**Kick-off: benchtop clotting analyzer**

Our customer supplies clotting reagents to small hospital laboratories and wants to place an instrument beside them. It needs a benchtop analyzer that times the clotting of very small plasma samples, so that one finger-prick gives a result. We plan 150 a year.

**The test**
- It uses the customer's clear disposable cell: 24 x 27 x 6 mm, 3.4 g. The central well is 6 mm wide over a 1 mm floor and opens to 12 mm. A rebate 5 wide and 1.5 deep runs along the top of both 24 mm edges.
- The operator pipettes 50 microlitres of plasma by hand. The machine adds 50 microlitres of each of one or two reagents.
- Reagents come in 2R vials (ISO 8362-1) and may settle if left standing.
- At least eight cells wait at 37 °C, and reagent arrives at 37 °C. The machine is ready within 15 minutes in a 15 °C room.
- Clotting plasma turns cloudy and gels. Clot time is resolved to 0.1 s under room light.
- Results go to a display, 80 mm paper and a nine-pin RS-232 port.

**The bench**
- At most 650 wide, 600 deep and 300 mm high, without plugs; at most 25 kg.
- 110 V, 300 W.
- The front bears a leaning hand, 100 N.
- Daily access is from the front, above and the sides, with 250 mm free at each side.

**Safety**
- Plasma is infectious. What catches spills at the pipetting point holds 20 ml and comes out without tools.
- The machine keeps at least 80 used cells until it is emptied.
- IEC 61010-1 applies.

We build this in our own small instrument shop, which works sheet metal and machines small parts. There will be no injection moulds, and one fitter assembles each unit at a bench.

The designer's answer:

**What a 50 microlitre test demands**

The loads are tiny: ten cells with liquid weigh less than 50 g. The hard parts are a repeatable dose, even warmth, a clear view of a drop in a 6 mm well, and keeping plasma away from electronics. The one real structural load is the 100 N hand on the front.

**A ring, so that no cell waits for the next**

Eight cells in a straight heated lane need at most 8 x 27 = 216 mm, which fits the bench. But a pushed train moves only when another cell enters, so the last samples of a batch would need dummies. A belt would cure that and add a surface to disinfect.

I choose a carousel of ten pockets, with cells on a radius of 82.5 mm. The rotor slides them over a fixed aluminium track, so the heater needs no slip ring. Feed is at 180°, dosing at -36° and reading at +36°. A fence on the track keeps cells in their pockets except at two gates.

**Two pushers, one slide**

The operator slides a cell in from the front. A pusher takes it under a hood for pipetting, then into a pocket: 132 mm of cell travel, plus 1 mm of gap. A two-pronged fork parks under the rotor and pushes the dosed cell out to the reader, then off the end. At full stroke the cell's centre is 4 mm past the track's edge, so it tips onto the chute.

Both slides use the same motor, 12 mm miniature rail, carriage and module 1 pinion. Only rail length, rack and finger differ. They sit on a 4 mm plate hung 30 mm under the deck, and only thin fingers rise through slots.

**Dosing without touching**

A peristaltic tube wears, and the dose drifts with it. A piston pump with an 8 mm bore would move 0.5 microlitres per motor step, 1% of a dose. A 3.2 mm ceramic piston on a 2 mm lead screw gives 8.04 mm² x 0.01 mm = 0.08 microlitres, and 50 microlitres takes 6.2 mm. Each reagent has its own pump.

At 15 mm/s the reagent leaves a 0.33 mm needle at 121 / 0.0855 = 1.4 m/s, as a jet that should mix the dose in. The tips stay 1.5 mm above the cell, so nothing carries over by contact.

Just before the needles, reagent waits in a heated 316 stainless block. The shorter bore holds 15 mm x 4.52 mm² = 68 microlitres between inlet and nozzle, more than one dose. Magnets turning under two closed wells keep reagents stirred without a shaft seal.

**Watching the clot outside the ring**

A mechanical probe would feel the gel, but it would need washing between samples. Light needs no contact. Reading in the ring would hold the carousel still for the whole clotting time, so the cell moves to a separate heated track.

A red lamp below the deck shines over two prisms and across the well to a photodiode. The beam's axis is 1.2 mm above the well's floor. A 1.2 mm beam needs 51 microlitres to lie wholly in liquid, and a 2 mm beam 63; the smallest test has 100. The photodiode is potted in black behind a 1.2 mm aperture. Chopping the lamp at 480 Hz lets the dark reading be subtracted.

**What the drives have in hand**

- Carousel: 0.4 kg taken wholly at the 98 mm rim is 0.0038 kg m². Reaching 72°/s in 0.1 s takes 0.05 N m. At 1 A of its rated 1.3 A, the 0.26 N m motor gives 0.2 N m; through a 3:1 belt it holds 0.6 N m, and I rate it at 0.39. One pocket is 60 full steps.
- Feed and ejector: 0.2 N m on a 10 mm pinion radius gives 20 N, rated at 10. Accelerating about 0.17 kg at 1 m/s² takes 0.17 N; rail drag is the larger part.
- Dispenser: the head weighs less than 0.4 kg, or 4 N, against a 100 N actuator.
- Pumps: 3 bar on the piston is 2.4 N. Seal friction comes on top, within the 40 N rating.
- Stirrers: 10 mN m is allowed from 30 mN m motors.

Two 608 bearings carry the carousel. Steppers have home switches but no encoders.

**Where spills and used cells go**

The pusher's slot runs along the lane's rear wall, clear of the pipette. A cup under the pipetting point catches a sample that finds no cell and drains into that slot. Below is a gutter of 176 x 17 x 8.5 mm, about 25 ml, which pulls out to the left by hand.

Used cells fall through a steel liner into a polypropylene drawer on the right. It holds about 0.78 litres; half filled by 3.9 ml cells, that is 100. A steel housing and foam collar separate the drawer from the supply and fan air. The pumps' wet ends stand over a drip tray.

**Shapes that this shop can make or order**

Base and covers are 1.5 mm DC01, laser cut, folded and powder coated. The 3 mm 5052 deck carries every station, so their positions come from one cut sheet and its drilled pin holes.

Shell and console are vacuum-formed flame-retardant ABS. That asks for draft, 4° on the shell, and rounded edges. Hollow, irregular covers such as the hood are printed in PA12. Formed and printed pieces need no injection mould, but are ordered from outside. Tracks and wedges are milled from 6061; the dispenser head and pipette guide are milled acetal, which needs no coating. Motors, rails, valves, printer and supply are bought.

**Heat, mains and wiring**

From 15 to 37 °C the 0.28 kg track takes 0.28 x 900 x 22 = 5.5 kJ, or 140 s at 40 W. The reader's track at 6 W and the stainless reagent warmer at 3 W each take about 200 s, all before losses. Each heater has a 55 °C cut-out.

A linear supply gives 24 V at 7.2 A. Inlet, supply and deck have separate earth wires. Leads run in saddles under the deck and through split grommets, with loops to lift the shell. Reagent tubes rise to the dispenser through bushes in the deck.

**One deck, built on the bench**

The base gets its supply, boards, drawer bay and pumps. The deck is built apart: lift and reagent wells, carousel bearings, tracks, drive plate, belt, rotor, dispenser. It is then lowered on and held by six screws. Whether one fitter can do this alone isn't shown until the loaded deck is weighed. Leads are plugged through a left hatch; valves, seals and drip tray are reached through a right door. The shell follows, and hood and carousel cover simply rest in place.

**Check against the memo**

Size is met at 553 x 539 x 239 mm against 650 x 600 x 300, over the heads of the side screws. Mass is estimated at 21 kg against 25, with 4.5 kg in the supply; the first unit must be weighed. The supply is rated for 110 V and 300 W: met.

The cell's rebates key it in the lane, and ten places against eight is met. A 2R vial, 16 mm wide, has a 21 mm well and stands 10 mm above the plate: met. Display, 80 mm printer and serial port are fitted: met. Side access is met: of the 250 mm free, the gutter reaches 179 mm beyond the shell when out, the drawer 122. Daily access is met too: a switch in the mains inlet would be on the rear wall, so a two-pole rocker sits on the left wall instead, below the shell's edge.

Spill volume is met at 25 ml against 20, without tools. Waste for 80 cells is to be tested, since packing is a guess. Warm-up, temperature of cell and reagent, dose and mixing are to be tested. So is stirring, for which the operator drops a PTFE-coated magnetic bar of 3 x 10 mm into each vial; ten are to come with the machine, but aren't in its parts list yet. So is 0.1 s under room light: sampling every 2 ms allows it, but plasma must prove it. IEC 61010-1 is missed while hood, cover, entry, dispenser and ejector lack what is named below; the rest of it is to be tested.

The leaning hand is to be tested. Right of the keypad, posts stand 125 mm apart. A 40 mm strip of 4 mm ABS alone sees 100 x 125 / 4 = 3.1 N m, or 29 MPa, against roughly 40. At the keypad the posts are 225 mm apart and the opening leaves a narrow edge. Even a full 40 mm strip would see 100 x 225 / 4 = 5.6 N m there, or 53 MPa. A rest on the apron pan therefore has two pads under the key board, which lies against the key frame. That leaves gaps of 80 mm at most, and 100 x 80 / 4 = 2.0 N m. Of the narrow edge, 10 mm of its upright front wall alone, 4 mm thick, has 4 x 10² / 6 = 67 mm³ and sees 30 MPa. Forming thins the sheet, so it must start thick enough to leave these 4 mm at the apron. The pads stand 0.3 mm clear, so that the shell seats first. The machine won't tip if its centre of mass lies at least 60 mm behind the front feet. The supply alone gives 4.5 x 291 / 21 = 62 mm, and the rest is centred behind them too: met.

Five weak points remain, and all stay open. A jam costs steps until the next homing, and can spoil a dose or reading unnoticed. The firmware must check the step count at each home switch, and withhold results since the last match. The hood has no interlock, so up to 20 N can meet a finger. The entry is open for some seconds during the last push, when no cell may be inserted. Hood and carousel cover each need a switch that cuts the motors' current, and the entry a light barrier that cuts the feed motor's alone, since every new cell breaks it while tests run. If that happens in the last push, the carousel must wait until the new cell is out and the push has been repeated. The dispenser's head and the ejector's prongs move outside the carousel cover; under the raised head, an 11 mm gap closes with a 100 N actuator. Both need a fixed guard. The ejector's slots have no gutter. Infectious drops reach the drives there, so the drive plate must open beside the ejector's rail, over a sloping gutter that drains through the liner into the waste drawer. Still to be worked out are the switches' places and the circuit they open, and how the drops get past the ejector's moving carriage, its motor and the lamp. None of these changes is in the model that follows, and it can't be released without them.

design.py (build123d, millimetres) builds the pieces and their assembly, and ends with product, the parts list, where each made piece names the folder of its shop programs. Its other words: bodies: what moves as one, the first standing still; joins: how the copies of a body hold; joints: a tree, each at 0 in the pose drawn; stops: copies that meet at the end of a range; couples: gears, screws, belts and cables; cables: drawn only; order: each copy with the way it comes from, and how far; show: about six seconds of the product at work; yearly: how many are made in a year; spec: the ratings, loads, sizes and flows of such a product; drives: what moves each axis; tools: tool points with their payload. Part 1 of 5:

FILE: design.py
"""Benchtop microsample coagulation analyzer: a heated carousel with feed, dispenser and reader stations."""

import math

from build123d import *


# ---------------------------------------------------------------- fasteners
PITCH = {2.5: 0.45, 3: 0.5, 4: 0.7, 6: 1}
CLEAR = {3: 3.4, 4: 4.5}
SINK_D = 6.8  # countersink for ISO 10642 M3
CLINCH = {3: 4.2, 4: 5.4}  # holes for self-clinching nuts
PILOT_D, INSERT_D, STUD_D = 2.4, 4, 4  # holes for thread-forming screws 2.9, brass inserts M3 and self-clinching studs M4
LEAD_IN, EDGE = 0.4, 0.6

# ---------------------------------------------------------------- base
FOOT_H = 10
BASE_T, BASE_R = 1.5, 1.5
BASE_X, BASE_FRONT, BASE_REAR = 256, -166, 270
BASE_WALL_TOP = 148
FLOOR_Z = FOOT_H + BASE_T
FEET = [(x, y) for x in (-225, 225) for y in (-135, 245)]
RIM_SCREWS_X, RIM_SCREW_Z = (-230, 0, 230), 137
PAN_SCREW_Z, PAN_FRONT, PAN_LIP, PAN_GUSSET = 100, -241, 18, 40
APRON_BLOCK, APRON_BLOCKS = 20, [(x, -225) for x in (-235, -10, 115, 235)]
KEY_LEAD = (-55, 119)  # x, z of the keypad lead's hole
GROMMET_D, HOSE_GROMMET_D = 12, 9
VENT_L, VENT_W, VENT_PITCH = 40, 4, 10
VENT_FIELDS = [(-55, -100), (-5, -100), (-10, 40), (40, 40)]
FAN_AT, FAN_S, FAN_T, FAN_PITCH = (-40, 66), 80, 25, 71.5
GUARD_RINGS, GUARD_WIRE = (37, 30, 23, 16, 9), 1.6  # on the fan's inner side
INLET_AT, INLET_CUT, INLET_PITCH = (-175, 62), (27.5, 47.5), 40  # IEC 60320 C14 with fuse
MAINS_AT, MAINS_CUT, MAINS_DEEP, MAINS_TABS = (237, 88), (30, 22), 30, (14, 10)  # two-pole switch in the left wall, within daily reach
PORT_AT, PORT_CUT, PORT_PITCH = (60, 62), (19.5, 11), 25  # D-sub DE-9
SUPPLY_AT, SUPPLY_SIZE, SUPPLY_HOLES = (-67, 156), (356, 124, 90), (318, 105)
HATCH_AT, HATCH_SIZE, HATCH_COVER, HATCH_PITCH = (-25, 54), (58, 210), (76, 242), (50, 226)  # in the left wall, for boards, plugs and belt
DOOR_AT, DOOR_SIZE, DOOR_COVER, DOOR_SCREWS = (-72, 57), (80, 120), (88, 152), [(0, -68), (0, 68)]  # in the right wall, for drip tray, valves, tubes and seals
BASE_EARTHS, DECK_EARTH = [(-125, 232), (-205, 230), (-205, 258)], (-215, 225)  # a stud for each earth wire (inlet, supply, deck), on metal masked from the powder
EARTH_SADDLE = (232, 120)  # y, z on the left wall

# ---------------------------------------------------------------- deck, shell and console
DECK_Z, DECK_T, DECK_R = 156, 3, 4  # thickness and bend radius
DECK_SKIRT_Z, DECK_LIP_Z = 111, 128  # lower edges of the side and end flanges
DECK_PLAY = 1  # of the deck's lips over the coated base
WALL, TOOL_R = 4, 2
SHELL_R, SHELL_TOOL_R = 7, 3.5
SHELL_X, SHELL_FRONT, SHELL_REAR = 275, -252, 287
SHELL_LOW, SHELL_TOP, SHELL_DRAFT = 110, DECK_Z + WALL, 4
CREASE_Y, APRON_SLOPE = -173, 25
OPEN_X, OPEN_FRONT, OPEN_REAR, OPEN_R = 254, -162.5, 99, 4
UNDER_CONSOLE = (470, 128, 204)  # width, depth, middle
SIDE_SCREWS_Y, SIDE_SCREW_Z = (-118, 208), 119
TALL_SADDLES, SHORT_SADDLES = [(-138, 8, 0), (-120, 72.5, 0), (-70, 72.5, 0)], [(0, 76, 0), (6, -86, 90), (-20, 92, 0), (DECK_EARTH[0], 180, 90)]  # x, y, heading of the leads under the deck
CONSOLE_X, CONSOLE_FRONT, CONSOLE_REAR, CONSOLE_H = 261, 118, 281, 79
CONSOLE_LEAN, CONSOLE_DRAFT = 17.5, 8.5
RELIEF_X, RELIEF_Y = 132, 128  # the console's front stands back behind the waste well
CONSOLE_TOP = SHELL_TOP + CONSOLE_H
CONSOLE_LEADS, CONSOLE_GROMMET_D = (-10, 185), 20

DISPLAY_X, DISPLAY_UP = -122, 52
BEZEL, BEZEL_MOUTH, BEZEL_THROAT, BEZEL_FLANGE = (190, 43), (182, 36), (164, 21), (198, 49)
BEZEL_DEEP = 7
PANE_PLAY = 0.4
PANE = (167, 26, 2)
LCD_BOARD, LCD_FRAME, LCD_HOLES = (182, 33.5, 1.6), (162, 25, 8), (175, 26.5)  # 40 x 2 module

PRINTER_X = -111
LID, LID_Y = (122, 56), 233
SLOT, SLOT_Y = (102, 16), 197
LID_NOTCH, LID_NOTCH_PITCH = (5, 3), 96
LEDGE_T, FINGER_ROOM = 3, (124, 30)
TEAR_BAR, TEAR_Y, TEAR_PITCH = (96, 3, 1), 192.3, 2  # its teeth stand just before the printer's nip
PRINTER, PRINTER_Z, PRINTER_HOLES = (92, 32, 16), 214, 70
PLATEN_D, PLATEN_UP = 8, 11
PAPER_W, ROLL_D, ROLL_AT, ROLL_PIN_D = 80, 38, (237, 210), 8
CRADLE_W, CRADLE_FRONT, CRADLE_REAR = 90, 215, 260
CRADLE_SCREWS = [(PRINTER_X + x, 242) for x in (-25, 25)]

KEYPAD_X, KEYPAD_DOWN, KEYPAD, KEYPAD_R, KEYPAD_BEVEL = -122, 44, (174, 64), 3.2, 2.5
KEY_PITCH, KEY_H, KEY_RISE, FILM_T, KEY_SWITCH_H = 15, 11, 0.45, 0.254, 4.3  # each switch stands 0.15 under its key
KEY_ROWS = [(1.5 - k) * KEY_PITCH for k in range(4)]
WIDE_KEY, DIGIT_KEY = 18, 10
KEYS = ([(x, y, WIDE_KEY) for x in (-45, 45) for y in KEY_ROWS] + [(x, KEY_ROWS[3], WIDE_KEY) for x in (-21, 21)]
        + [(x * KEY_PITCH, y, DIGIT_KEY) for x in (-1, 0, 1) for y in KEY_ROWS[:3]] + [(0, KEY_ROWS[3], DIGIT_KEY)])
KEY_FRAME, KEY_BOARD_SIZE, KEY_WASHER_T = (190, 72, 4), (180, 70), 0.5  # the board's screws end 1.1 under the film
KEY_WINDOWS = [(0, 0, 52, 58), (0, -22, 63, 14), (-46.5, 0, 24, 58), (46.5, 0, 24, 58)]  # x, y, width, height
KEY_SCREWS = [(x, y) for x in (-62, -30, 30, 62) for y in ((-29, 29) if abs(x) > 40 else (0,))]
KEY_REST, KEY_REST_PAD, KEY_REST_Y, KEY_REST_WEB, KEY_REST_PLAY = (78, 14), 12, -230.5, 4, 0.3  # the play lets the shell seat first
KEY_REST_SCREWS = [(KEYPAD_X + s * (KEY_REST[0] - KEY_REST_PAD) / 2, KEY_REST_Y) for s in (-1, 1)]

# ---------------------------------------------------------------- carousel; station pieces have their origin on its axis, at the deck's top
HUB_X, HUB_Y = 21, -54
POCKETS, POCKET_W, POCKET_BACK, MOUTH = 10, 28, 70.5, 4
STEP = 360 / POCKETS
READER_ANGLE, DOSER_ANGLE = STEP, -STEP
CELL_L, CELL_W, CELL_H, CELL_REBATE = 24, 27, 6, (5, 1.5)  # the tray takes it only lengthwise, the lane only with its rebates up
CELL_WELL, CELL_MOUTH, CELL_FLOOR = 6, 12, 1
CELL_R = POCKET_BACK + CELL_L / 2
LANE_Z = 10  # the cells slide at this height above the deck
TRACK_IN, TRACK_OUT, TRACK_Z, TRACK_MID = 69, 99.5, 3, 81
FENCE_R, FENCE_H, GATE_W, GATE_FLARE = 96.5, 4, 30, 22  # keeps the cells in their pockets
LAND_W, GROOVE_R, GROOVE_L, GROOVE_DEEP = 15, 80, 19, 4
DRAIN_MOUTH, DRAIN_HOLE, HOSE_D = 10, 11, 6  # under the nozzles, for priming
TRACK_POSTS = (90, 198, 270, 342)
CUTOUT_ANGLE, HEATER_ANGLE, PROBE_ANGLE = 126, 162, 306  # cut-out, heater's leads and thermistor
HEATER_IN, HEATER_OUT, HEATER_T, SPACER_D, BEAD_D = 71, 97, 0.3, 7, 2
FOAM_T = 2
FINGER_Z, FINGER_T, FINGER_R, FINGER_SCREW_R = LANE_Z + 0.8, 4, FENCE_R - 1, 73
RIB, RIB_R = (13, 6), 85.5  # under the rotor, it keys each wedge
ROTOR_R, ROTOR_T, REGISTER_R, REGISTER_T = 98, 2, 67.5, 1
ROTOR_Z = FINGER_Z + FINGER_T
ROTOR_TOP = ROTOR_Z + ROTOR_T
DISC_D, DISC_T, KNOB_D, KNOB_H = 124, 2, 14, 4.7
KNOB_STUD = 9
HUB_D, HUB_T, HUB_PILOT, HUB_SCREW_R = 34, 6, 16, 12.5
HUB_Z = ROTOR_Z - REGISTER_T - HUB_T
HOME_R, HOME_ANGLE, HOME_LEAD, HOME_PIN = 45, 270, (-12, -5), 2.5
SPINDLE_D, SPINDLE_COLLAR, SPINDLE_TOP, SPINDLE_LOW = 8, 11, 16.4, -58
BEARING_D, BEARING_W, BEARING_SPAN, BEARING_TOP = 22, 7, 30, 4.5  # 608
BEARING_LOW = BEARING_TOP - BEARING_SPAN - BEARING_W
WAVE_T, CIRCLIP_T, CIRCLIP_D, ECLIP_T, ECLIP_D = 0.8, 1, 23, 0.7, 6  # DIN 472 22 and DIN 6799 6
HOUSING_D, HOUSING_LOW, HOUSING_TOP, HOUSING_LIP = 30, -37, 6, 17
HOUSING_FLANGE, HOUSING_FLANGE_T, HOUSING_SCREW_R = 50, 3, 20
BELT_ANGLE, BELT_C, BELT_Z, BELT_W = 144, 99.18, -46.5, 6  # GT2, 280 long
MOTOR_TEETH, WHEEL_TEETH = 20, 60
TENSION_PLATE, TENSION_POSTS, TENSION_DROP = (52, 68, 3), (28, 56), 25
COVER_R, COVER_H, COVER_T, COVER_DRAFT = 108, 26, 2, 3
COVER_NOSE, COVER_NOSE_Y, COVER_FLAT = -114, (-33, 49), 103
LOCATOR, LOCATOR_H, LOCATOR_R, LOCATOR_ANGLES = 11, 9, 114, (93, 222, -12)
REAR_LOCATOR, DECK_PIN, DECK_PIN_HOLE = (202, 22), (225, 23), 2.98

# ---------------------------------------------------------------- drive plate and its two slides
PLATE_T, PLATE_DROP = 4, 30
PLATE_Z = DECK_Z - DECK_T - PLATE_DROP
PLATE_OUTLINE = [(-250, -122), (52, -122), (76, -76), (160, -52), (215, -45), (215, -15), (162, 23), (122, 78), (122, 122), (55, 122), (-20, 55), (-100, 55), (-150, 0), (-250, 0)]
PLATE_POSTS = [(-238, -14), (-193, -99), (-122, -14), (7, -11), (37, -102), (108, 110), (206, -31)]
SPILL_X, SPILL_W = (-231, -79), 9
GUTTER_END, GUTTER_W, GUTTER_Z, GUTTER_H, GUTTER_WALL = -74, 20, 98.5, 10, 1.5  # it passes under the shell's skirt
GUTTER_FRONT, GUTTER_GRIP, GUTTER_PAD_X = (2.5, 28, 13), 14, -231
CHANNEL_MOUTH, CHANNEL_WALL, CHANNEL_PLAY, CHANNEL_THROAT = -251, 2, 0.4, 14
GUTTER_SCREWS, GUTTER_EAR = [(-240, -24), (-112, -24)], 2.5
MOTOR_S, MOTOR_L, MOTOR_PITCH, MOTOR_PILOT, MOTOR_SHAFT = 42.3, 34, 31, 22, 24  # NEMA 17
RAIL_W, RAIL_H, RAIL_PITCH, RAIL_START, RAIL_FIRST = 12, 8, 25, -22, -2.5  # miniature rail 12
BLOCK, BLOCK_HOLES, BLOCK_THREAD, RAIL_SEAT = (34.7, 27, 13), (15, 20), 3.5, 3.5
CARRIAGE_T, CARRIAGE_L, CARRIAGE_SIDE = 5, 34, -27
CARRIAGE_TOP = BLOCK[2] + CARRIAGE_T
FLAG_AT, VANE, DATUM_H = (22, 30), (8, 2.5, 7), 3
OVERRUN, HOME_EDGE = 1.5, 1  # each vane shades its switch from the stop behind home to 1 before home
STOP_D, STOP_HOLE, PILOT_HOLE = 3, 2.98, MOTOR_PILOT + 0.05
RACK_W, RACK_H, RACK_BACK, RACK_START, RACK_SCREWS = 10, 8, -18, -20, [(-10, -21.8), (10, -21.8)]
MODULE, PINION_TEETH, BACKLASH = 1, 20, 0.1
PINION_R = MODULE * PINION_TEETH / 2
PINION_HUB, PINION_BORE, PINION_L, PINION_W, PINION_Z = 14, 5.02, 15, 6.5, BLOCK[2] - RACK_H
RACK_LINE = RACK_BACK - RACK_W + MODULE
FEED_TRAVEL, EJECT_TRAVEL, FEED_WAIT = 133, 86, 50  # at FEED_WAIT the shoe shuts the entry, while a cell waits under the hood
FEED_RAIL, EJECT_RAIL, FEED_RACK, EJECT_RACK = 180, 130, 148, 102
FEED_PINION, EJECT_PINION = 120, 74
BLADE_T, BLADE_OUT, BLADE_SCREWS = 2, 16, [(-5, 0), (5, 0)]
PUSHER_W, PUSHER_Y, PRONG_W, PRONG_TOP = 9, 12, 4, 13
SHOE_L, SHOE_FRONT, SHOE_SEAT, SHOE_Z = 40, -6, -3, LANE_Z + 0.5
PRONG_Y = (LAND_W + POCKET_W) / 4
PRONG_PARK = 64
SENSOR_EARS, SENSOR_EAR_T, SENSOR_H = 19, 2.5, 11

# ---------------------------------------------------------------- feed station
ENTRY_X, PIPETTE_X = -214.5, -148
LANE_W, LANE_OUT, LANE_TOP, LANE_MOUTH, LANE_SILL = 28, 42, 17, -240, -10
LANE_START, LANE_SLOT_X, LANE_SLOT_W = -260, (-251, -103), 4.2  # the pusher's slot runs along the rear wall, clear of the pipette and the rail
DRIP_CUP, SENSOR_Z = (8, 6), LANE_Z + 2.5  # the cup takes a sample that finds no cell, and drains through the pusher's slot
LANE_SCREWS, LANE_PIN, PIN_SEAT = [(-215, 0), (-175, -14), (-125, 0)], (-108, -17.5), 3.02
HOOD_LEFT, HOOD_RIGHT, HOOD_FRONT, HOOD_REAR, HOOD_H, HOOD_RISE = -183, -116, -28, 55, 40, 7
SKIN_T, SKIN_R = 2.5, 3
WINDOW, WINDOW_Y = (42, 20), -5.5
HOOD_BEVEL, HOOD_GATE, HOOD_GATE_H = 12, 43, 24  # the right wall leans in above its opening toward the carousel
HOOD_PINS, HOOD_POST, HOOD_SOCKET = [(-177, 49), (-122, 49)], 9, (3.6, 9)  # the hood lifts off these by hand
HOOD_LEAD = (-131, 20)  # x, z
LOOP_HOLE = (-110, 62)
GUIDE_LEFT, GUIDE_FRONT, GUIDE_STEP, GUIDE_REAR, GUIDE_LOW, GUIDE_H, GUIDE_MOUTH = -274, -30, -9, 51, 12, 25, 13
GUIDE_PANEL = [(-253, 47), (-253, 27), (-242, 17), (-186, 17), (-186, 47)]
GUIDE_SCREWS = [(-246, 38), (-196, 38)]
TRAY_W, TRAY_L, TRAY_Z, TRAY_LIP, TRAY_FOOT, TRAY_UNDER = 35, 32, LANE_Z + 1, 1.5, 16, 5
TRAY_SCREWS = [(ENTRY_X + x, -29) for x in (-9, 9)]
PIPETTE_BLOCK = (46, LANE_OUT, 15)
PIPETTE_SCREWS = [(PIPETTE_X - 19, -17.5), (PIPETTE_X + 19, 17.5)]

# ---------------------------------------------------------------- reader station
BEAM_X, BEAM_Z = 130, LANE_Z + CELL_FLOOR + 1.2
APERTURE, PINHOLE = 1.2, 2  # the beam lies wholly in the liquid from 51 microlitres on
DIODE_SEAT, DIODE_POT, DIODE_FLANGE = (4.8, 8), (5.5, 3.2), (5.4, 0.5)  # for a TO-18 can, sunk in the rail and potted black against room light
READER_START, READER_END, SLOT_END = 104, 158, 153
REAR_RAIL_W, REAR_RAIL_H, POST_SEAT = 12, 18, 13
READER_SCREWS, READER_PIN = [(85, 0), (145, 0), (120, 21)], (109, 20)
READER_PROBE, READER_PROBE_L = ((SLOT_END + READER_END) / 2, 6.5), 25  # x, z
POSTS, POST_L = [(111, -23), (152, -23)], 25
PRISM, PRISM_BACK = 15, -15
HOLDER_SCREWS = [(118, -30), (141, -30)]
HOLDER_FRONT, HOLDER_H = -36, 22
PEEP, PEEP_AT = (30, 21), (132, -47.5)
COVER_SLOT, COVER_SLOT_AT = (3, 20), (175, -43)
DIODE_HOLE, READER_LEADS = (BEAM_X, 38), (146, 38)
LAMP_FRONT, LAMP_H, LAMP_FLOOR = -72, 16, 2
LAMP_SCREWS = [(BEAM_X + x, -66) for x in (-11, 11)]
CHUTE_L, CHUTE_H, CHUTE_FRONT = 20, 9.5, -31
RAMP_ANGLE, RAMP_T = 35, 1.6
CHUTE_SCREWS = [(162, -22), (170, -27)]
WELL_LEFT, WELL_RIGHT, WELL_FRONT, WELL_REAR, WELL_CORNER = 129, 252, 31, 118, (158, 70)
LINER_LOW, LINER_RETURN, LINER_SCREW, WELL_TAB = 76, 20, (208, 124), (60, 114)  # the tab's width and lower edge
LINER_RIGHT, LINER_DIAGONAL, LINER_HOSE = 244, 44, (175, 88)  # all four walls end over the drawer's mouth
DRAWER_Y, DRAWER_W, DRAWER_IN, DRAWER_OUT, DRAWER_LOW, DRAWER_RIM, DRAWER_T = 95, 150, 124, 249, 21, 70, 2.2  # it pulls out to the right; its pieces have their y that way
DRAWER_SCREWS = [(x, y) for x in (-45, 45) for y in (142, 225)]
DRAWER_LIP, DRAWER_GRIP, DRAWER_FRONT_LOW, DRAWER_FRONT_SCREWS = 6, (70, 20), 14, [(-76.5, 248), (76.5, 248)]
DRAWER_SENSOR = (45, 45)  # x, z
DRAWER_PAD, DRAWER_PAD_AT = (8, 30, 5), (155, 36)  # foam that the shut drawer squeezes by a third; its y and z
BAY_W, BAY_END, BAY_MOUTH, BAY_FOOT, BAY_PLAY = 165, 113.5, 254, 14, 1.5  # the housing round the drawer; the liner enters its roof with this play
BAY_SCREWS = [(x, y) for x in (-92.5, 92.5) for y in (135, 235)]
WELL_SEAL_W, WELL_SEAL_GRIP = 7, 0.6  # the collar's opening is this much smaller than the liner all round

# ---------------------------------------------------------------- dispenser
HEAD_LOW, HEAD_ARM, HEAD_TOP, HEAD_IN = 1, 28.5, 33, TRACK_OUT + 1
HEAD_OUTLINE = [(102, -44), (132, -7), (131, 19), (111, 31), (97, 7), (69, 5), (67, -26), (88, -31)]
HEAD_HOLLOWS = (4, 7)  # the outline's inside corners, round for the cutter
HEAD_TERRACE, HEAD_CHANNEL, HEAD_STEP = (5, 30), (8, 28), (127, 14)  # from this y on, over this width of it, and from this x on, this high
HEAD_POCKET, HEAD_POCKET_AT, HEAD_POCKET_TURN = (8, 7), (104, -33), 51
TUBE_GROOVES, TUBE_GROOVE = [[(102, 6), (102, -7), (97, -12), (82, -13)], [(87, -25), (101, -33)]], (2.2, 1.5)
HEAD_STOP, HEAD_STOP_SEAT, HEAD_STOP_THREAD = (105, -15), 30.5, 9  # this screw meets the deck before the tips can meet a cell
HEAD_LEADS, HEAD_LEADS_D = (2.5, 22.2), 7  # y, z
LIFT_AT, LIFT_RODS, LIFT_ROD_D, LIFT_ROD_L, LIFT_TRAVEL = (108, -6), 36, 6, 50, 10
LIFT_BLOCK, LIFT_SCREWS, LIFT_PITCH, LIFT_S, LIFT_SLEEVE = (36, 52, 32), 25, 26, 35, 15  # size 14 actuator
BUSH_D, BUSH_L = 10, 16
NOZZLES, NOZZLE_TIP = [(CELL_R - 2.5, 0), (CELL_R + 2.5, 0)], 17.5  # at their lowest the tips stay 1.5 above the cell
NOZZLE_THREAD, NOZZLE_PORT, NOZZLE_STUD, NOZZLE_FLATS = 2.5, 2.7, 2, 3.2  # a socket takes each nozzle
NEEDLE = (0.64, 0.33)  # 23 gauge: at 15 mm/s of the piston the dose leaves as a jet of 1.4 m/s, which mixes it in
WARMER_X, WARMER_Y, WARMER_T, WARMER_BORE, WARMER_PLUG = (69, 95), (-28, 5), 8, 2.4, (2.5, 4)
WARMER_Z, PLUG_SEAT = HEAD_ARM - WARMER_T, WARMER_PLUG[0] - 0.02
WARMER_INLETS, WARMER_THREAD, WARMER_PROBE_Z, WARMER_PROBE_L = [(NOZZLES[0][0], -15), (NOZZLES[1][0], -24)], 3, 24, 6
FITTING_FLATS, FITTING_TOP, FITTING_WELL = 5, HEAD_TOP + 3, 8.5  # a spanner takes each fitting with the head in place
NOZZLE_PLATE, NOZZLE_SCREWS = (22, 8), [(76, -6), (90, -6)]  # one screw on each side of the warmer's bores
TUBE_HOLES = [(103, -34), (111, 24)]
TUBE_BUSH_D = 6
THUMB_NUTS, THUMB_D, THUMB_H = [(72.5, -23, HEAD_TOP), (118, 20, HEAD_TERRACE[1])], 8, 16  # on steel studs; the tubes pass beside them
THUMB_STUD, THUMB_PROUD, THUMB_THREAD = 16, 6, 11
TUBE_SLOT, TUBE_SLOT_AT = (12, 26), (143, -87)

# ---------------------------------------------------------------- reagents and pumps
REAGENT_OUTLINE, REAGENT_T = [(143, -146), (245, -146), (245, -18), (198, -18), (143, -112)], 2
WELLS_AT, WELLS_ANGLE, WELL_PITCH, WELL_D = (178, -101), 59, 27, 21
REAGENT_BLOCK, WELL_DEEP = (84, 30, 24), 20  # a 2R vial to ISO 8362-1 stands 10 above the plate
REAGENT_SCREWS = [(-13.5, 11), (13.5, -11)]
STIR_POSTS, STIR_DROP, STIR_PLATE, STIR_PITCH = [(-13.5, -11), (-13.5, 11)], 15, (58, 32, 3), 17
STIR_WELLS = (-WELL_PITCH, 0)
HOLDER_D, HOLDER_L, HOLDER_BORE, MAGNET_R, MAGNET_SEAT = 20, 11, 4.02, 6, 6.1
BUTTON_AT, BUTTON_CUT = (230, -51), (12, 18)
STRIP, STRIP_AT = (8, 82, 4), (241, -105)
PUMPS = [(70, -124), (70, -58)]
PUMP_L, PUMP_Y, PUMP_H, PUMP_END_H, PUMP_FLOOR, PUMP_WALLS = 72, (-27, 33), 50, 39, 5, (6, 8)
PUMP_AXIS, PUMP_SIDE, PUMP_STROKE, PUMP_ROD_D = 29, 19, 32, 8
PUMP_SCREWS = [(16, 24), (52, -15)]
RAM_X, RAM, RAM_BOSS, RAM_VANE = 16, (16, 56, 22), 16, 8
PISTON_D, PISTON_L, LEAD_SCREW_L = 3.2, 55, 60
PISTON_HEAD, PISTON_NECK, NECK_SLOT, NECK_DEEP = (8, 6), 4, 5.5, 13
T_SLOT, T_SLOT_X = (PISTON_HEAD[1] + 0.15, 13.6, 15.5), RAM_X + RAM[0] - PISTON_NECK - PISTON_HEAD[1] / 2
PUMP_DOSE = 6.2  # of stroke, for 50 microlitres
CHAMBER_L, CHAMBER_H, CHAMBER_W, CHAMBER_FLANGE, CHAMBER_PITCH, CHAMBER_BORE, CHAMBER_DEEP = 67, 16, 12, 14, 19, 3.7, 48
SEAL_D, SEAL_W = 5.7, 2  # gland for an O-ring 3 x 1.5
GUIDE_SEAT, PISTON_GUIDE, GUIDE_IN_FRAME = 10, (9.97, 3.25, 15), 4  # the rest of it lies in the chamber
GLAND_X = PUMP_L + PISTON_GUIDE[2] - GUIDE_IN_FRAME
WEEP_X, WEEP_D, WEEP_GROOVE = GLAND_X - 3, 2, (8, 3)  # what passes the seal drips out here, over the tray
SUCTION_X, SUCTION_TOP, SUCTION_BOSS = GLAND_X + 4, PUMP_AXIS + 21, 6  # reagent enters by the seal, and sweeps the whole bore
OUTLET = (PUMP_SIDE, 0.8)  # level with the bore's crown, so that air leaves first
PORT_THREAD, PORT_FLOOR, PORT_BORE = 13.5, 16.5, 2  # flat-bottomed M6 port
VALVE_THREAD, VALVE_NOSE = 12, 15.3  # the nose squeezes an O-ring 2 x 1.5 on the port's floor by a fifth
ROD_SCREW = (PUMP_L - PUMP_WALLS[1] / 2, -PUMP_SIDE)
DRIP_TRAY, DRIP_TRAY_AT, DRIP_TRAY_T = (107, 96, 12), (199, DOOR_AT[0]), 1.6

# ---------------------------------------------------------------- boards
BOARD_T, BOARD_UP, BOARD_INSET = 1.6, 10, 5
CONTROL_BOARD, CONTROL_AT = (120, 90), (-158, -86)
MOTOR_BOARD, MOTOR_BOARD_AT = (150, 110), (-165, 22)
DETECTOR_BOARD, DETECTOR_AT = (44, 30), (72, 86)
AXES = ["pump 1", "pump 2", "dispenser", "feed", "carousel", "ejector"]
MOTOR_PLUGS = {name: (-40 + 36 * (k % 3), -25 + 30 * (k // 3)) for k, name in enumerate(AXES)} | {"supply": (-54, 45), "ribbon": (-8, -47)}
MOTOR_PLUGS |= {name: (-34 + 11.5 * k, 47) for k, name in enumerate(["heaters", "printer", "fan", "valve 1", "valve 2", "stirrer 1", "stirrer 2", "reader", "warmer"])}
CONTROL_PLUGS = {name: (-42 + 14 * k, -37) for k, name in enumerate(["cell", *AXES])} | {"ribbon": (-15, 36)}
CONTROL_PLUGS |= {name: (-49 + 14 * k, -23) for k, name in enumerate(["keypad", "serial", "display", "printer", "detector", "prime", "thermistor", "lamp"])}
CONTROL_PLUGS |= {name: (22 + 14 * k, 2) for k, name in enumerate(["drawer", "reader", "warmer"])}
PIN_PITCH = 2.5
DETECTOR_PLUGS, KEY_PLUG = {"diode": (7, -10), "control": (-7, -10)}, (74, 12)


# ---------------------------------------------------------------- frames and patterns
def tan(degrees):
    return math.tan(math.radians(degrees))


def cos(degrees):
    return math.cos(math.radians(degrees))


def polar(r, degrees):
    return r * cos(degrees), r * cos(degrees - 90)


def grid(pitch, at=(0, 0)):
    """The four corners of a rectangle."""
    return [(at[0] + i * pitch[0] / 2, at[1] + j * pitch[1] / 2) for i in (-1, 1) for j in (-1, 1)]


def board_holes(size, at=(0, 0)):
    return grid((size[0] - 2 * BOARD_INSET, size[1] - 2 * BOARD_INSET), at)


def station(angle, z=0):
    return Location((HUB_X, HUB_Y, DECK_Z + z), (0, 0, angle))


def plan(frame, points):
    """Where points of a frame lie, seen from above."""
    return [tuple((frame * Pos(*p)).position)[:2] for p in points]


def above(points, z, frame=Location()):
    """Places of fasteners that go in from above."""
    return [frame * Pos(p[0], p[1], z) for p in points]


def below(points, z, frame=Location()):
    """Places of fasteners that go in from below."""
    return [frame * Pos(p[0], p[1], z) * Rot(180, 0, 0) for p in points]


def facing(y, points, way):
    """Places (x, z) on a front (-1) or rear (+1) face; their z points out of it."""
    return [Location((x, y, z), (-90 * way, 0, 0)) for x, z in points]


LOW = (Align.CENTER, Align.CENTER, Align.MIN)
HIGH = (Align.CENTER, Align.CENTER, Align.MAX)
HUB, READER, DOSER = station(0), station(READER_ANGLE), station(DOSER_ANGLE)
APRON = Location((0, CREASE_Y, SHELL_TOP), (APRON_SLOPE, 0, 0))
KEYS_AT = APRON * Pos(KEYPAD_X, -KEYPAD_DOWN, -WALL)
DISPLAY = Location((0, CONSOLE_FRONT, SHELL_TOP), (90 - CONSOLE_LEAN, 0, 0)) * Pos(DISPLAY_X, DISPLAY_UP)
FEED = Pos(HUB_X + ENTRY_X - CELL_L / 2 - 1 - BLADE_OUT, HUB_Y, PLATE_Z)
EJECT = station(READER_ANGLE, PLATE_Z - DECK_Z) * Location((PRONG_PARK - BLADE_OUT + EJECT_TRAVEL, 0, 0), (0, 0, 180))
FORK_AT = EJECT * Pos(EJECT_TRAVEL, 0)
PINION_Y = RACK_LINE - PINION_R
PINIONS = [FEED * Pos(FEED_PINION, PINION_Y), EJECT * Pos(EJECT_PINION, PINION_Y)]
TENSION = station(BELT_ANGLE, PLATE_Z - DECK_Z - PLATE_T - TENSION_DROP) * Pos(BELT_C, 0)
LIFT = DOSER * Pos(*LIFT_AT, -DECK_T)
WELLS = Location((*WELLS_AT, DECK_Z - DECK_T), (0, 0, WELLS_ANGLE))
STIR = WELLS * Pos(0, 0, -REAGENT_BLOCK[2] - STIR_DROP)
PUMP_AT = [Pos(*p, FLOOR_Z) for p in PUMPS]
SIDE_X = SHELL_X - (SIDE_SCREW_Z - SHELL_LOW) * tan(SHELL_DRAFT)
SIDE_SCREWS = [Location((s * SIDE_X, y, SIDE_SCREW_Z), (0, s * (90 - SHELL_DRAFT), 0)) for s in (-1, 1) for y in SIDE_SCREWS_Y]
HATCH, DOOR = Location((-BASE_X, *HATCH_AT), (0, -90, 0)), Location((BASE_X, *DOOR_AT), (0, 90, 0))
MAINS = Location((-BASE_X, *MAINS_AT), (0, -90, 0))
DRAWER = Location((0, DRAWER_Y, 0), (0, 0, -90))
GUTTER_Y = HUB_Y + PUSHER_Y
GUTTER = Pos(0, GUTTER_Y, GUTTER_Z)
RIM_HOLES = [(x, RIM_SCREW_Z) for x in RIM_SCREWS_X]
PAN_HOLES = [(x, PAN_SCREW_Z) for x in RIM_SCREWS_X]
FAN_HOLES = grid((FAN_PITCH, FAN_PITCH), FAN_AT)
INLET_HOLES = [(INLET_AT[0] + s * INLET_PITCH / 2, INLET_AT[1]) for s in (-1, 1)]
PORT_HOLES = [(PORT_AT[0] + s * PORT_PITCH / 2, PORT_AT[1]) for s in (-1, 1)]
FLOOR_BOARD_HOLES = board_holes(CONTROL_BOARD, CONTROL_AT) + board_holes(MOTOR_BOARD, MOTOR_BOARD_AT)
DETECTOR_HOLES = [(s * (DETECTOR_BOARD[0] / 2 - BOARD_INSET), 0) for s in (-1, 1)]
MOTOR_HOLES = grid((MOTOR_PITCH, MOTOR_PITCH))
EAR_HOLES = [(0, s * SENSOR_EARS / 2) for s in (-1, 1)]
ROTOR_HOME = station(HOME_ANGLE) * Location((HOME_R, 0, 0), (0, 0, 90))
SLIDE_HOMES = [at * Pos(FLAG_AT[0] + s * (VANE[0] / 2 - HOME_EDGE), FLAG_AT[1]) for at, s in ((FEED, -1), (FORK_AT, 1))]
STOP_X = BLOCK[0] / 2 + OVERRUN + STOP_D / 2
STOPS = [at * Pos(x, (RAIL_W + STOP_D) / 2) for at, travel in ((FEED, FEED_TRAVEL), (EJECT, EJECT_TRAVEL)) for x in (-STOP_X, travel + STOP_X)]  # each rail is laid against its two stops
PUMP_HOME = (RAM_X + HOME_EDGE, 0)
HUB_HOLES = [polar(HUB_SCREW_R, 45 + 90 * k) for k in range(4)]
HOUSING_HOLES = [polar(HOUSING_SCREW_R, 90 * k) for k in range(4)]
TRACK_HOLES = [polar(TRACK_MID, a) for a in TRACK_POSTS]
FINGER_ANGLES = [STEP * (k + 0.5) for k in range(POCKETS)]
LOCATORS = [station(a) * Pos(LOCATOR_R, 0) for a in LOCATOR_ANGLES] + [Pos(*REAR_LOCATOR, DECK_Z)]
ROD_HOLES = [(0, s * LIFT_RODS / 2) for s in (-1, 1)]
LIFT_HOLES = [(s * LIFT_SCREWS / 2, 0) for s in (-1, 1)]
WELL_HOLES = [(k * WELL_PITCH, 0) for k in (-1, 0, 1)]
STIR_HOLES = [(x, s * STIR_PITCH / 2) for x in STIR_WELLS for s in (-1, 1)]
DRAIN = polar(CELL_R, DOSER_ANGLE)
DECK_PINS = [Pos(*DECK_PIN, DECK_Z), HUB * Pos(*LANE_PIN), READER * Pos(*READER_PIN), *above(HOOD_PINS, 0, HUB)]
LEAD_HOLE_D = 12  # passes a plug
LEAD_HOLES = above([polar(TRACK_MID, HEATER_ANGLE), LOOP_HOLE], 0, HUB) + above([DIODE_HOLE, READER_LEADS], 0, READER) + above([HOME_LEAD], 0, ROTOR_HOME)
NUT_HOLES = [(0, -8), (0, 8)]


def rail_holes(length, block_at=None):
    """The rail's holes; with block_at, those that the parked block leaves free for a screw."""
    row = [RAIL_FIRST + k * RAIL_PITCH for k in range(length // RAIL_PITCH)]
    return [(x, 0) for x in row if block_at is None or abs(x - block_at) > BLOCK[0] / 2 + 4]


FEED_RAIL_SCREWS, EJECT_RAIL_SCREWS = rail_holes(FEED_RAIL, 0), rail_holes(EJECT_RAIL, EJECT_TRAVEL)


# ---------------------------------------------------------------- features
def block(x0, x1, y0, y1, z0, z1, mode=Mode.ADD):
    with Locations((x0, y0, z0)):
        Box(x1 - x0, y1 - y0, z1 - z0, align=Align.MIN, mode=mode)


def rod(d, z0, z1, mode=Mode.ADD):
    with Locations((0, 0, z0)):
        Cylinder(d / 2, z1 - z0, align=LOW, mode=mode)


def holes(places, d, depth):
    """Holes that run from each place down its -z."""
    with Locations(*places):
        Cylinder(d / 2, depth, align=HIGH, mode=Mode.SUBTRACT)


def tapped(places, d, depth):
    """Blind threads, with the core hole three pitches deeper."""
    holes(places, d, depth)
    holes(places, d - PITCH[d], depth + 3 * PITCH[d])


def sunk(places, d, mouth, depth):
    """Holes with a 90 degree countersink or lead-in."""
    holes(places, d, depth)
    with Locations(*places):
        Cone(d / 2, mouth / 2, (mouth - d) / 2, align=HIGH, mode=Mode.SUBTRACT)


def turned(profile):
    """The half section (radius, z) of a round piece."""
    with BuildSketch(Plane.XZ) as half:
        Polygon(*profile, align=None)
    return half.sketch


def flange(origin, out, side, width, leg, t, r, angle=90):
    """A bend and its leg. origin: the middle of the line where the bend starts, on its inner face; out: the way the sheet runs there; side: the way it turns."""
    plane = Plane(origin, x_dir=out, z_dir=Vector(out).cross(Vector(side)))
    rim = lambda radius, a: Vector(*polar(radius, a - 90)) + Vector(0, r)
    way = Vector(*polar(leg, angle))
    with BuildSketch(plane) as section:
        with BuildLine():
            for radius in (r, r + t):
                ThreePointArc(rim(radius, 0), rim(radius, angle / 2), rim(radius, angle))
            Line(rim(r, 0), rim(r + t, 0))
            Polyline(rim(r, angle), rim(r, angle) + way, rim(r + t, angle) + way, rim(r + t, angle))
        make_face()
    extrude(section.sketch, amount=width / 2, both=True)


def outline(points, radius, z=0):
    """A polygon with rounded corners."""
    with BuildSketch(Plane.XY.offset(z)) as shape:
        Polygon(*points, align=None)
        fillet(shape.vertices(), radius)
    return shape.sketch


def window(plane, size, radius, depth):
    """A rounded opening cut from a plane down its -z."""
    with BuildSketch(plane) as shape:
        RectangleRounded(size[0], size[1], radius)
    extrude(shape.sketch, amount=-depth, mode=Mode.SUBTRACT)


def tub(size, radius, inset, top):
    """A drafted tub that hangs from z = 0, as a solid; with the wall as inset, its forming tool."""
    with BuildPart() as body:
        block(-size[0], size[0], -size[1], size[1], inset - size[2], top)
        for x, y in ((1, 0), (-1, 0), (0, -1), (0, 1)):
            lean((x * size[0] / 2, y * size[1] / 2, 0), (x, y, -tan(4)), inset)
        fillet([e for e in body.edges() if e.center().Z < top - 1], radius - inset)
    return body.part


def lean(point, normal, inset=0):
    """Cuts away what lies beyond a plane, which is moved inward by inset."""
    split(bisect_by=Plane(point, z_dir=normal).offset(-inset), keep=Keep.BOTTOM)


# ================================================================ chassis and covers
def make_base():
    turn = BASE_T + BASE_R
    half, front, rear, middle = BASE_X - turn, BASE_FRONT + turn, BASE_REAR - turn, (BASE_FRONT + BASE_REAR) / 2
    foot, relief = FOOT_H + turn, 2
    with BuildPart() as base:
        block(-half, half, front + relief, rear - relief, FOOT_H, FLOOR_Z)
        block(-half + relief, half - relief, front, rear, FOOT_H, FLOOR_Z)
        for s in (-1, 1):
            flange((s * half, middle, FLOOR_Z), (s, 0, 0), (0, 0, 1), rear - front - 2 * relief, DECK_Z - DECK_T - foot, BASE_T, BASE_R)
            x = s * (BASE_X - BASE_T / 2)
            block(x - BASE_T / 2, x + BASE_T / 2, BASE_FRONT, BASE_REAR, foot + relief, BASE_WALL_TOP)
        for s, y, face in ((-1, front, BASE_FRONT), (1, rear, BASE_REAR - BASE_T)):
            flange((0, y, FLOOR_Z), (0, s, 0), (0, 0, 1), 2 * (half - relief), BASE_WALL_TOP - foot, BASE_T, BASE_R)
            block(-half - 1, half + 1, face, face + BASE_T, foot + relief, BASE_WALL_TOP)
        holes(above(FEET, FLOOR_Z) + facing(BASE_FRONT, RIM_HOLES + PAN_HOLES, -1) + facing(BASE_REAR, RIM_HOLES, 1), CLINCH[4], BASE_T)
        pumps = [p for at in PUMP_AT for p in plan(at, PUMP_SCREWS)]
        holes(above(grid(SUPPLY_HOLES, SUPPLY_AT) + plan(DRAWER, DRAWER_SCREWS + BAY_SCREWS) + pumps, FLOOR_Z) + facing(BASE_REAR, FAN_HOLES, 1), CLEAR[4], BASE_T)
        holes(above(FLOOR_BOARD_HOLES, FLOOR_Z) + facing(BASE_REAR, INLET_HOLES + PORT_HOLES, 1), CLEAR[3], BASE_T)
        holes(above(BASE_EARTHS, FLOOR_Z), STUD_D, BASE_T)
        holes(facing(BASE_FRONT, [KEY_LEAD], -1), GROMMET_D, BASE_T)
        window(Plane(GUTTER * Location((-BASE_X, 0, GUTTER_H / 2), (0, -90, 0))), (GUTTER_H + 2, GUTTER_W + 2), 1, BASE_T)
        window(Plane(HATCH), HATCH_SIZE, 5, BASE_T)
        window(Plane(MAINS), MAINS_CUT, 0.5, BASE_T)
        window(Plane(DOOR), DOOR_SIZE, 5, BASE_T)
        holes(above(grid(HATCH_PITCH), 0, HATCH) + above(DOOR_SCREWS, 0, DOOR), CLINCH[4], BASE_T)
        low, high = DRAWER_LOW - 1.5, DRAWER_RIM + 7
        window(Plane(DRAWER * facing(BASE_X, [(0, (low + high) / 2)], 1)[0]), (DRAWER_W + 2 * DRAWER_LIP + 2, high - low), 1, BASE_T)
        with BuildSketch(Plane.XY.offset(FOOT_H)):  # air inlets
            with Locations(*VENT_FIELDS), GridLocations(0, VENT_PITCH, 1, 8):
                SlotOverall(VENT_L, VENT_W)
        extrude(amount=BASE_T, mode=Mode.SUBTRACT)
        with BuildSketch(Plane.XZ.offset(-BASE_REAR)):
            for k in range(-4, 5):  # fan grille
                with Locations((FAN_AT[0], FAN_AT[1] + 7.5 * k)):
                    SlotOverall(2 * round(math.sqrt(37**2 - (7.5 * k) ** 2)), 5)
            for at, size in ((INLET_AT, INLET_CUT), (PORT_AT, PORT_CUT)):
                with Locations(at):
                    RectangleRounded(*size, 1)
        extrude(amount=BASE_T, mode=Mode.SUBTRACT)
    return base.part

def make_apron_pan():  # closes the apron from below and carries it; its gussets bear on the base's side walls
    turn, relief = BASE_T + BASE_R, 2
    half, front, root, low = BASE_X - turn, PAN_FRONT + turn, BASE_FRONT - turn, SHELL_LOW - BASE_R - relief
    with BuildPart() as pan:
        block(-half, half, front + relief, root - relief, SHELL_LOW, SHELL_LOW + BASE_T)
        block(-half + relief, half - relief, front, root, SHELL_LOW, SHELL_LOW + BASE_T)
        for s, y in ((-1, front), (1, root)):
            flange((0, y, SHELL_LOW), (0, s, 0), (0, 0, -1), 2 * (half - relief), PAN_LIP - BASE_R, BASE_T, BASE_R)
            flange((s * half, (front + root) / 2, SHELL_LOW), (s, 0, 0), (0, 0, -1), root - front - 2 * relief, 2 * relief, BASE_T, BASE_R)
            with BuildSketch(Plane.YZ.offset(s * (BASE_X - BASE_T / 2))):
                Polygon((front + relief, low), (front + relief, SHELL_LOW - PAN_LIP), (BASE_FRONT - 10, SHELL_LOW - PAN_GUSSET), (BASE_FRONT, SHELL_LOW - PAN_GUSSET), (BASE_FRONT, low), align=None)
            extrude(amount=BASE_T / 2, both=True)
        holes(facing(BASE_FRONT, PAN_HOLES, 1), CLEAR[4], BASE_T)
        holes(facing(PAN_FRONT, PAN_HOLES, -1), 7, BASE_T)  # for the driver
        holes(above(APRON_BLOCKS + KEY_REST_SCREWS, SHELL_LOW + BASE_T), CLEAR[3], BASE_T)
    return pan.part


APRON_BLOCK_H = SHELL_TOP - WALL / cos(APRON_SLOPE) + (APRON_BLOCKS[0][1] - CREASE_Y) * tan(APRON_SLOPE) - SHELL_LOW - BASE_T


def make_apron_block():  # bonded under the apron, it stands on the pan
    with BuildPart() as post:
        Box(APRON_BLOCK, APRON_BLOCK, 2 * APRON_BLOCK_H, align=LOW)
        lean((0, 0, APRON_BLOCK_H), (0, -tan(APRON_SLOPE), 1))
        holes(below([(0, 0)], 0), PILOT_D, 11)
    return post.part


def make_key_rest():  # stands on the pan; its two pads carry the key board under a leaning hand, clear of the switches' solder joints
    length, width = KEY_REST
    gap, board = length / 2 - KEY_REST_PAD, KEY_BOARD.position
    high = board.Z + (KEY_REST_Y - board.Y) * tan(APRON_SLOPE) - KEY_REST_PLAY - SHELL_LOW - BASE_T
    with BuildPart() as rest:
        Box(length, width, 2 * high, align=LOW)
        lean((0, 0, high), (0, -tan(APRON_SLOPE), 1))
        block(-gap, gap, -width, width, KEY_REST_WEB, 2 * high, Mode.SUBTRACT)
        holes(below([(x - KEYPAD_X, 0) for x, _ in KEY_REST_SCREWS], 0), PILOT_D, 9)
    return rest.part


def make_service_cover():
    return plate((*HATCH_COVER, BASE_T), 5, grid(HATCH_PITCH), CLEAR[4])


def make_pump_door():
    return plate((*DOOR_COVER, BASE_T), 5, DOOR_SCREWS, CLEAR[4])


def lane_slot():
    """The pusher's way through deck and track."""
    with BuildSketch() as slot:
        with Locations((sum(LANE_SLOT_X) / 2, (LANE_W - LANE_SLOT_W) / 2)):
            SlotOverall(LANE_SLOT_X[1] - LANE_SLOT_X[0], LANE_SLOT_W)
    return slot.sketch


def make_deck():
    low, turn, relief = DECK_Z - DECK_T, DECK_T + DECK_R, 4
    half = SHELL_X - (DECK_Z - turn - SHELL_LOW) * tan(SHELL_DRAFT) - (WALL + turn) / cos(SHELL_DRAFT)
    front, rear = BASE_FRONT + DECK_R, BASE_REAR + DECK_PLAY - DECK_R
    tab_root, tab = WELL_REAR + turn, WELL_TAB[0] / 2
    with BuildPart() as deck:
        block(-half, half, front + relief, rear - relief, low, DECK_Z)
        block(-half + relief, half - relief, front, rear, low, DECK_Z)
        for s, y in ((-1, front), (1, rear)):
            flange((s * half, (front + rear) / 2, low), (s, 0, 0), (0, 0, -1), rear - front - 2 * relief, DECK_Z - turn - DECK_SKIRT_Z, DECK_T, DECK_R, 90 - SHELL_DRAFT)
            flange((0, y, low), (0, s, 0), (0, 0, -1), 2 * (half - relief), DECK_Z - turn - DECK_LIP_Z, DECK_T, DECK_R)
        with BuildSketch(Plane.XY.offset(low)):
            Polygon((WELL_CORNER[0], WELL_FRONT), (WELL_RIGHT, WELL_FRONT), (WELL_RIGHT, WELL_REAR), (WELL_LEFT, WELL_REAR), (WELL_LEFT, WELL_CORNER[1]), align=None)
            with Locations((LINER_SCREW[0], WELL_REAR)):
                Rectangle(2 * tab, 2 * turn)
                with GridLocations(2 * tab + relief, 0, 2, 1):
                    SlotCenterToCenter(2 * turn + 3, relief, rotation=90)
            with Locations(TUBE_SLOT_AT):
                RectangleRounded(*TUBE_SLOT, 3)
            with Locations(BUTTON_AT):
                Rectangle(BUTTON_CUT[0] + 3, BUTTON_CUT[1] + 3)
            with Locations((HUB_X, HUB_Y)):
                add(lane_slot())
            with Locations(Location((HUB_X, HUB_Y), READER_ANGLE)):
                with Locations(*[(PRONG_PARK + EJECT_TRAVEL / 2 - 1, s * PRONG_Y) for s in (-1, 1)]):
                    RectangleRounded(EJECT_TRAVEL + 8, PRONG_W + 2, 1)
                with Locations(PEEP_AT):
                    RectangleRounded(*PEEP, 2)
                with Locations(COVER_SLOT_AT):
                    RectangleRounded(*COVER_SLOT, 1)
        extrude(amount=DECK_T, mode=Mode.SUBTRACT)
        flange((LINER_SCREW[0], tab_root, low), (0, -1, 0), (0, 0, -1), 2 * tab, DECK_Z - turn - WELL_TAB[1], DECK_T, DECK_R)
        holes(facing(WELL_REAR, [LINER_SCREW], -1), CLINCH[3], DECK_T)
        holes(facing(BASE_FRONT, RIM_HOLES, 1) + facing(BASE_REAR + DECK_PLAY, RIM_HOLES, -1), CLEAR[4], DECK_T)
        holes([at * Pos(0, 0, 1 - WALL) for at in SIDE_SCREWS], CLINCH[4], DECK_T + 2)
        for d, places in (
            (HOUSING_D + 0.3, [HUB]),
            (3, above(HOUSING_HOLES, 0, HUB) + above(CRADLE_SCREWS, DECK_Z) + above(EAR_HOLES, 0, ROTOR_HOME) + above(HOLDER_SCREWS, 0, READER)),
            (DECK_PIN_HOLE, DECK_PINS),
            (STUD_D, above([DECK_EARTH], DECK_Z)),
            (CLEAR[3], above(TRACK_HOLES + LANE_SCREWS + GUIDE_SCREWS + TRAY_SCREWS, 0, HUB) + above(READER_SCREWS + CHUTE_SCREWS, 0, READER) + LOCATORS),
            (TUBE_BUSH_D + 0.1, above(TUBE_HOLES, 0, DOSER)),
            (LEAD_HOLE_D, LEAD_HOLES),
            (8, above([(BEAM_X, PRISM_BACK - PRISM / 2)], 0, READER) + above(ROD_HOLES + [(0, 0)], DECK_T, LIFT)),
            (10, above([polar(TRACK_MID, PROBE_ANGLE)], 0, HUB)),
            (20, above([polar(TRACK_MID, CUTOUT_ANGLE)], 0, HUB)),
            (DRAIN_HOLE, above([DRAIN], 0, HUB)),
            (CONSOLE_GROMMET_D, above([CONSOLE_LEADS], DECK_Z)),
            (WELL_D + 1, above(WELL_HOLES, DECK_T, WELLS)),
        ):
            holes(places, d, DECK_T)
        sunk(above(PLATE_POSTS, DECK_Z) + above(LIFT_HOLES, DECK_T, LIFT) + above(REAGENT_SCREWS, DECK_T, WELLS), CLEAR[3], SINK_D, DECK_T)
    return deck.part


def shell_body(inset=0, low=SHELL_LOW):
    """The shell as a solid; with the wall as inset, its forming tool."""
    with BuildPart() as body:
        block(-SHELL_X - 9, SHELL_X + 9, SHELL_FRONT - 9, SHELL_REAR + 9, low, SHELL_TOP - inset)
        for x, y, n in ((SHELL_X, 0, (1, 0)), (-SHELL_X, 0, (-1, 0)), (0, SHELL_FRONT, (0, -1)), (0, SHELL_REAR, (0, 1))):
            lean((x, y, SHELL_LOW), (*n, tan(SHELL_DRAFT)), inset)
        lean((0, CREASE_Y, SHELL_TOP), (0, -tan(APRON_SLOPE), 1), inset)
        fillet([e for e in body.edges() if e.center().Z > low + 1], SHELL_TOOL_R if inset else SHELL_R)
    return body.part


def make_shell():
    with BuildPart() as shell:
        add(shell_body())
        add(shell_body(WALL, SHELL_LOW - 1), mode=Mode.SUBTRACT)
        notch = (WELL_LEFT - 1, WELL_REAR + 1.5)
        opening = [(-OPEN_X, OPEN_FRONT), (OPEN_X, OPEN_FRONT), (OPEN_X, notch[1]), notch, (notch[0], OPEN_REAR), (-OPEN_X, OPEN_REAR)]
        extrude(outline(opening, OPEN_R, SHELL_TOP), amount=-WALL - 1, mode=Mode.SUBTRACT)
        window(Plane((0, UNDER_CONSOLE[2], SHELL_TOP)), UNDER_CONSOLE, 10, WALL + 1)
        window(Plane(KEYS_AT).offset(WALL), KEYPAD, KEYPAD_R, WALL + 1)
        with BuildSketch(Plane(KEYS_AT).offset(WALL - KEYPAD_BEVEL)):
            RectangleRounded(*KEYPAD, KEYPAD_R)
        extrude(amount=KEYPAD_BEVEL + 1, taper=-45, mode=Mode.SUBTRACT)
        holes([at * Pos(0, 0, 1) for at in SIDE_SCREWS], CLEAR[4], WALL + 2)
    return shell.part


def console_body(inset=0, low=SHELL_TOP):
    """The console as a solid; with the wall as inset, its forming tool."""
    with BuildPart() as relief:
        block(RELIEF_X - 30, CONSOLE_X + 20, CONSOLE_FRONT - 20, RELIEF_Y + 20, low - 1, CONSOLE_TOP)
        lean((0, RELIEF_Y, SHELL_TOP), (0, 1, -tan(2)), -inset)
        lean((RELIEF_X, RELIEF_Y, SHELL_TOP), (-1, 1, -tan(3)), -inset)
    with BuildPart() as body:
        block(-CONSOLE_X - 9, CONSOLE_X + 9, CONSOLE_FRONT - 9, CONSOLE_REAR + 9, low, CONSOLE_TOP - inset)
        for x, y, n in ((CONSOLE_X, 0, (1, 0)), (-CONSOLE_X, 0, (-1, 0)), (0, CONSOLE_REAR, (0, 1))):
            lean((x, y, SHELL_TOP), (*n, tan(CONSOLE_DRAFT)), inset)
        lean((0, CONSOLE_FRONT, SHELL_TOP), (0, -1, tan(CONSOLE_LEAN)), inset)
        add(relief.part, mode=Mode.SUBTRACT)
        rounded = [e for e in body.edges() if e.center().Z > low + 1 and (abs(e.center().X) > RELIEF_X + 100 or e.center().Z > CONSOLE_TOP - WALL - 1)]
        fillet(rounded, TOOL_R + WALL - inset)
    return body.part


def display_opening():
    with BuildSketch(Plane((DISPLAY_X, CONSOLE_FRONT, DISPLAY.position.Z), x_dir=(1, 0, 0), z_dir=(0, -1, 0))) as opening:
        RectangleRounded(BEZEL[0] + 0.8, BEZEL[1] * cos(CONSOLE_LEAN) + 0.8, 3.3)
    return opening.sketch


def make_console():
    left, right, slot = PRINTER_X - LID[0] / 2, PRINTER_X + LID[0] / 2, SLOT[0] / 2
    front, rear, slot_front = LID_Y - LID[1] / 2, LID_Y + LID[1] / 2, SLOT_Y - SLOT[1] / 2
    with BuildPart() as console:
        add(console_body())
        add(console_body(WALL, SHELL_TOP - 1), mode=Mode.SUBTRACT)
        extrude(display_opening(), amount=-50, mode=Mode.SUBTRACT)
        hatch = [(PRINTER_X - slot, slot_front), (PRINTER_X + slot, slot_front), (PRINTER_X + slot, front), (right, front), (right, rear), (left, rear), (left, front), (PRINTER_X - slot, front)]
        extrude(outline(hatch, 2.5, CONSOLE_TOP), amount=-WALL - 1, mode=Mode.SUBTRACT)
    return console.part


def make_bezel():
    back = BEZEL_DEEP + PANE[2] + PANE_PLAY + LCD_FRAME[2]
    with BuildPart() as bezel:
        with BuildSketch():
            RectangleRounded(*BEZEL, 3)
        extrude(amount=WALL / cos(CONSOLE_LEAN), dir=(0, tan(CONSOLE_LEAN), -1))
        with BuildSketch(Plane((0, 1, -WALL))):
            RectangleRounded(*BEZEL_FLANGE, 3)
        extrude(amount=WALL - BEZEL_DEEP)
        with Locations(*grid(LCD_HOLES)):
            rod(7, -back, -BEZEL_DEEP)
        with Locations(*[(0, s * (PANE[1] / 2 + 1.3), -BEZEL_DEEP) for s in (-1, 1)]):  # the pane lies between these, in front of the display
            Box(PANE[0] - 20, 2, PANE[2], align=HIGH)
        for z, size in ((0, BEZEL_MOUTH), (1 - BEZEL_DEEP, BEZEL_THROAT)):
            with BuildSketch(Plane.XY.offset(z)):
                Rectangle(*size)
        loft(mode=Mode.SUBTRACT)
        Box(*BEZEL_THROAT, 2 * back, mode=Mode.SUBTRACT)
        holes(below(grid(LCD_HOLES), -back), PILOT_D, 9.5)
    return bezel.part


def plate(size, radius, places=(), d=0):
    """A flat rounded plate on z = 0, with holes of one size."""
    with BuildPart() as flat:
        with BuildSketch():
            RectangleRounded(size[0], size[1], radius)
        extrude(amount=size[2])
        if places:
            holes(above(places, size[2]), d, size[2])
    return flat.part


def make_display_window():
    return plate(PANE, 1)


def make_printer_lid():
    with BuildPart() as lid:
        add(plate((LID[0] - 1, LID[1] - 1, WALL), 2.5, [(0, 20)], 3))
        with Locations((0, (1 - LID[1]) / 2)), GridLocations(LID_NOTCH_PITCH, 0, 2, 1):
            Box(LID_NOTCH[0], 2 * LID_NOTCH[1], WALL, align=LOW, mode=Mode.SUBTRACT)
    return lid.part


def make_printer_ledge():  # open from the tear bar to behind the roll, so that the nip is in reach
    front, rear = SLOT_Y - SLOT[1] / 2 - 7, LID_Y + LID[1] / 2 + 2
    near, far = TEAR_Y - 1.3, LID_Y + LID[1] / 2 - 4
    with BuildPart() as ledge:
        with BuildSketch():
            with Locations((0, (front + rear) / 2 - LID_Y)):
                RectangleRounded(LID[0] + 16, rear - front, 3)
            with Locations((0, (near + far) / 2 - LID_Y)):
                RectangleRounded(LID[0] - 12, far - near, 3, mode=Mode.SUBTRACT)
            with Locations((0, ROLL_AT[0] - LID_Y)):
                RectangleRounded(*FINGER_ROOM, 3, mode=Mode.SUBTRACT)
        extrude(amount=LEDGE_T)
    return ledge.part


def make_tear_bar():
    length, width, thick = TEAR_BAR
    teeth = [(length / 2 - k * TEAR_PITCH / 2, (k % 2 - 1) * TEAR_PITCH / 2) for k in range(2 * length // TEAR_PITCH + 1)]
    with BuildPart() as bar:
        with BuildSketch():
            Polygon((-length / 2, -width), (length / 2, -width), *teeth, align=None)
        extrude(amount=thick)
    return bar.part
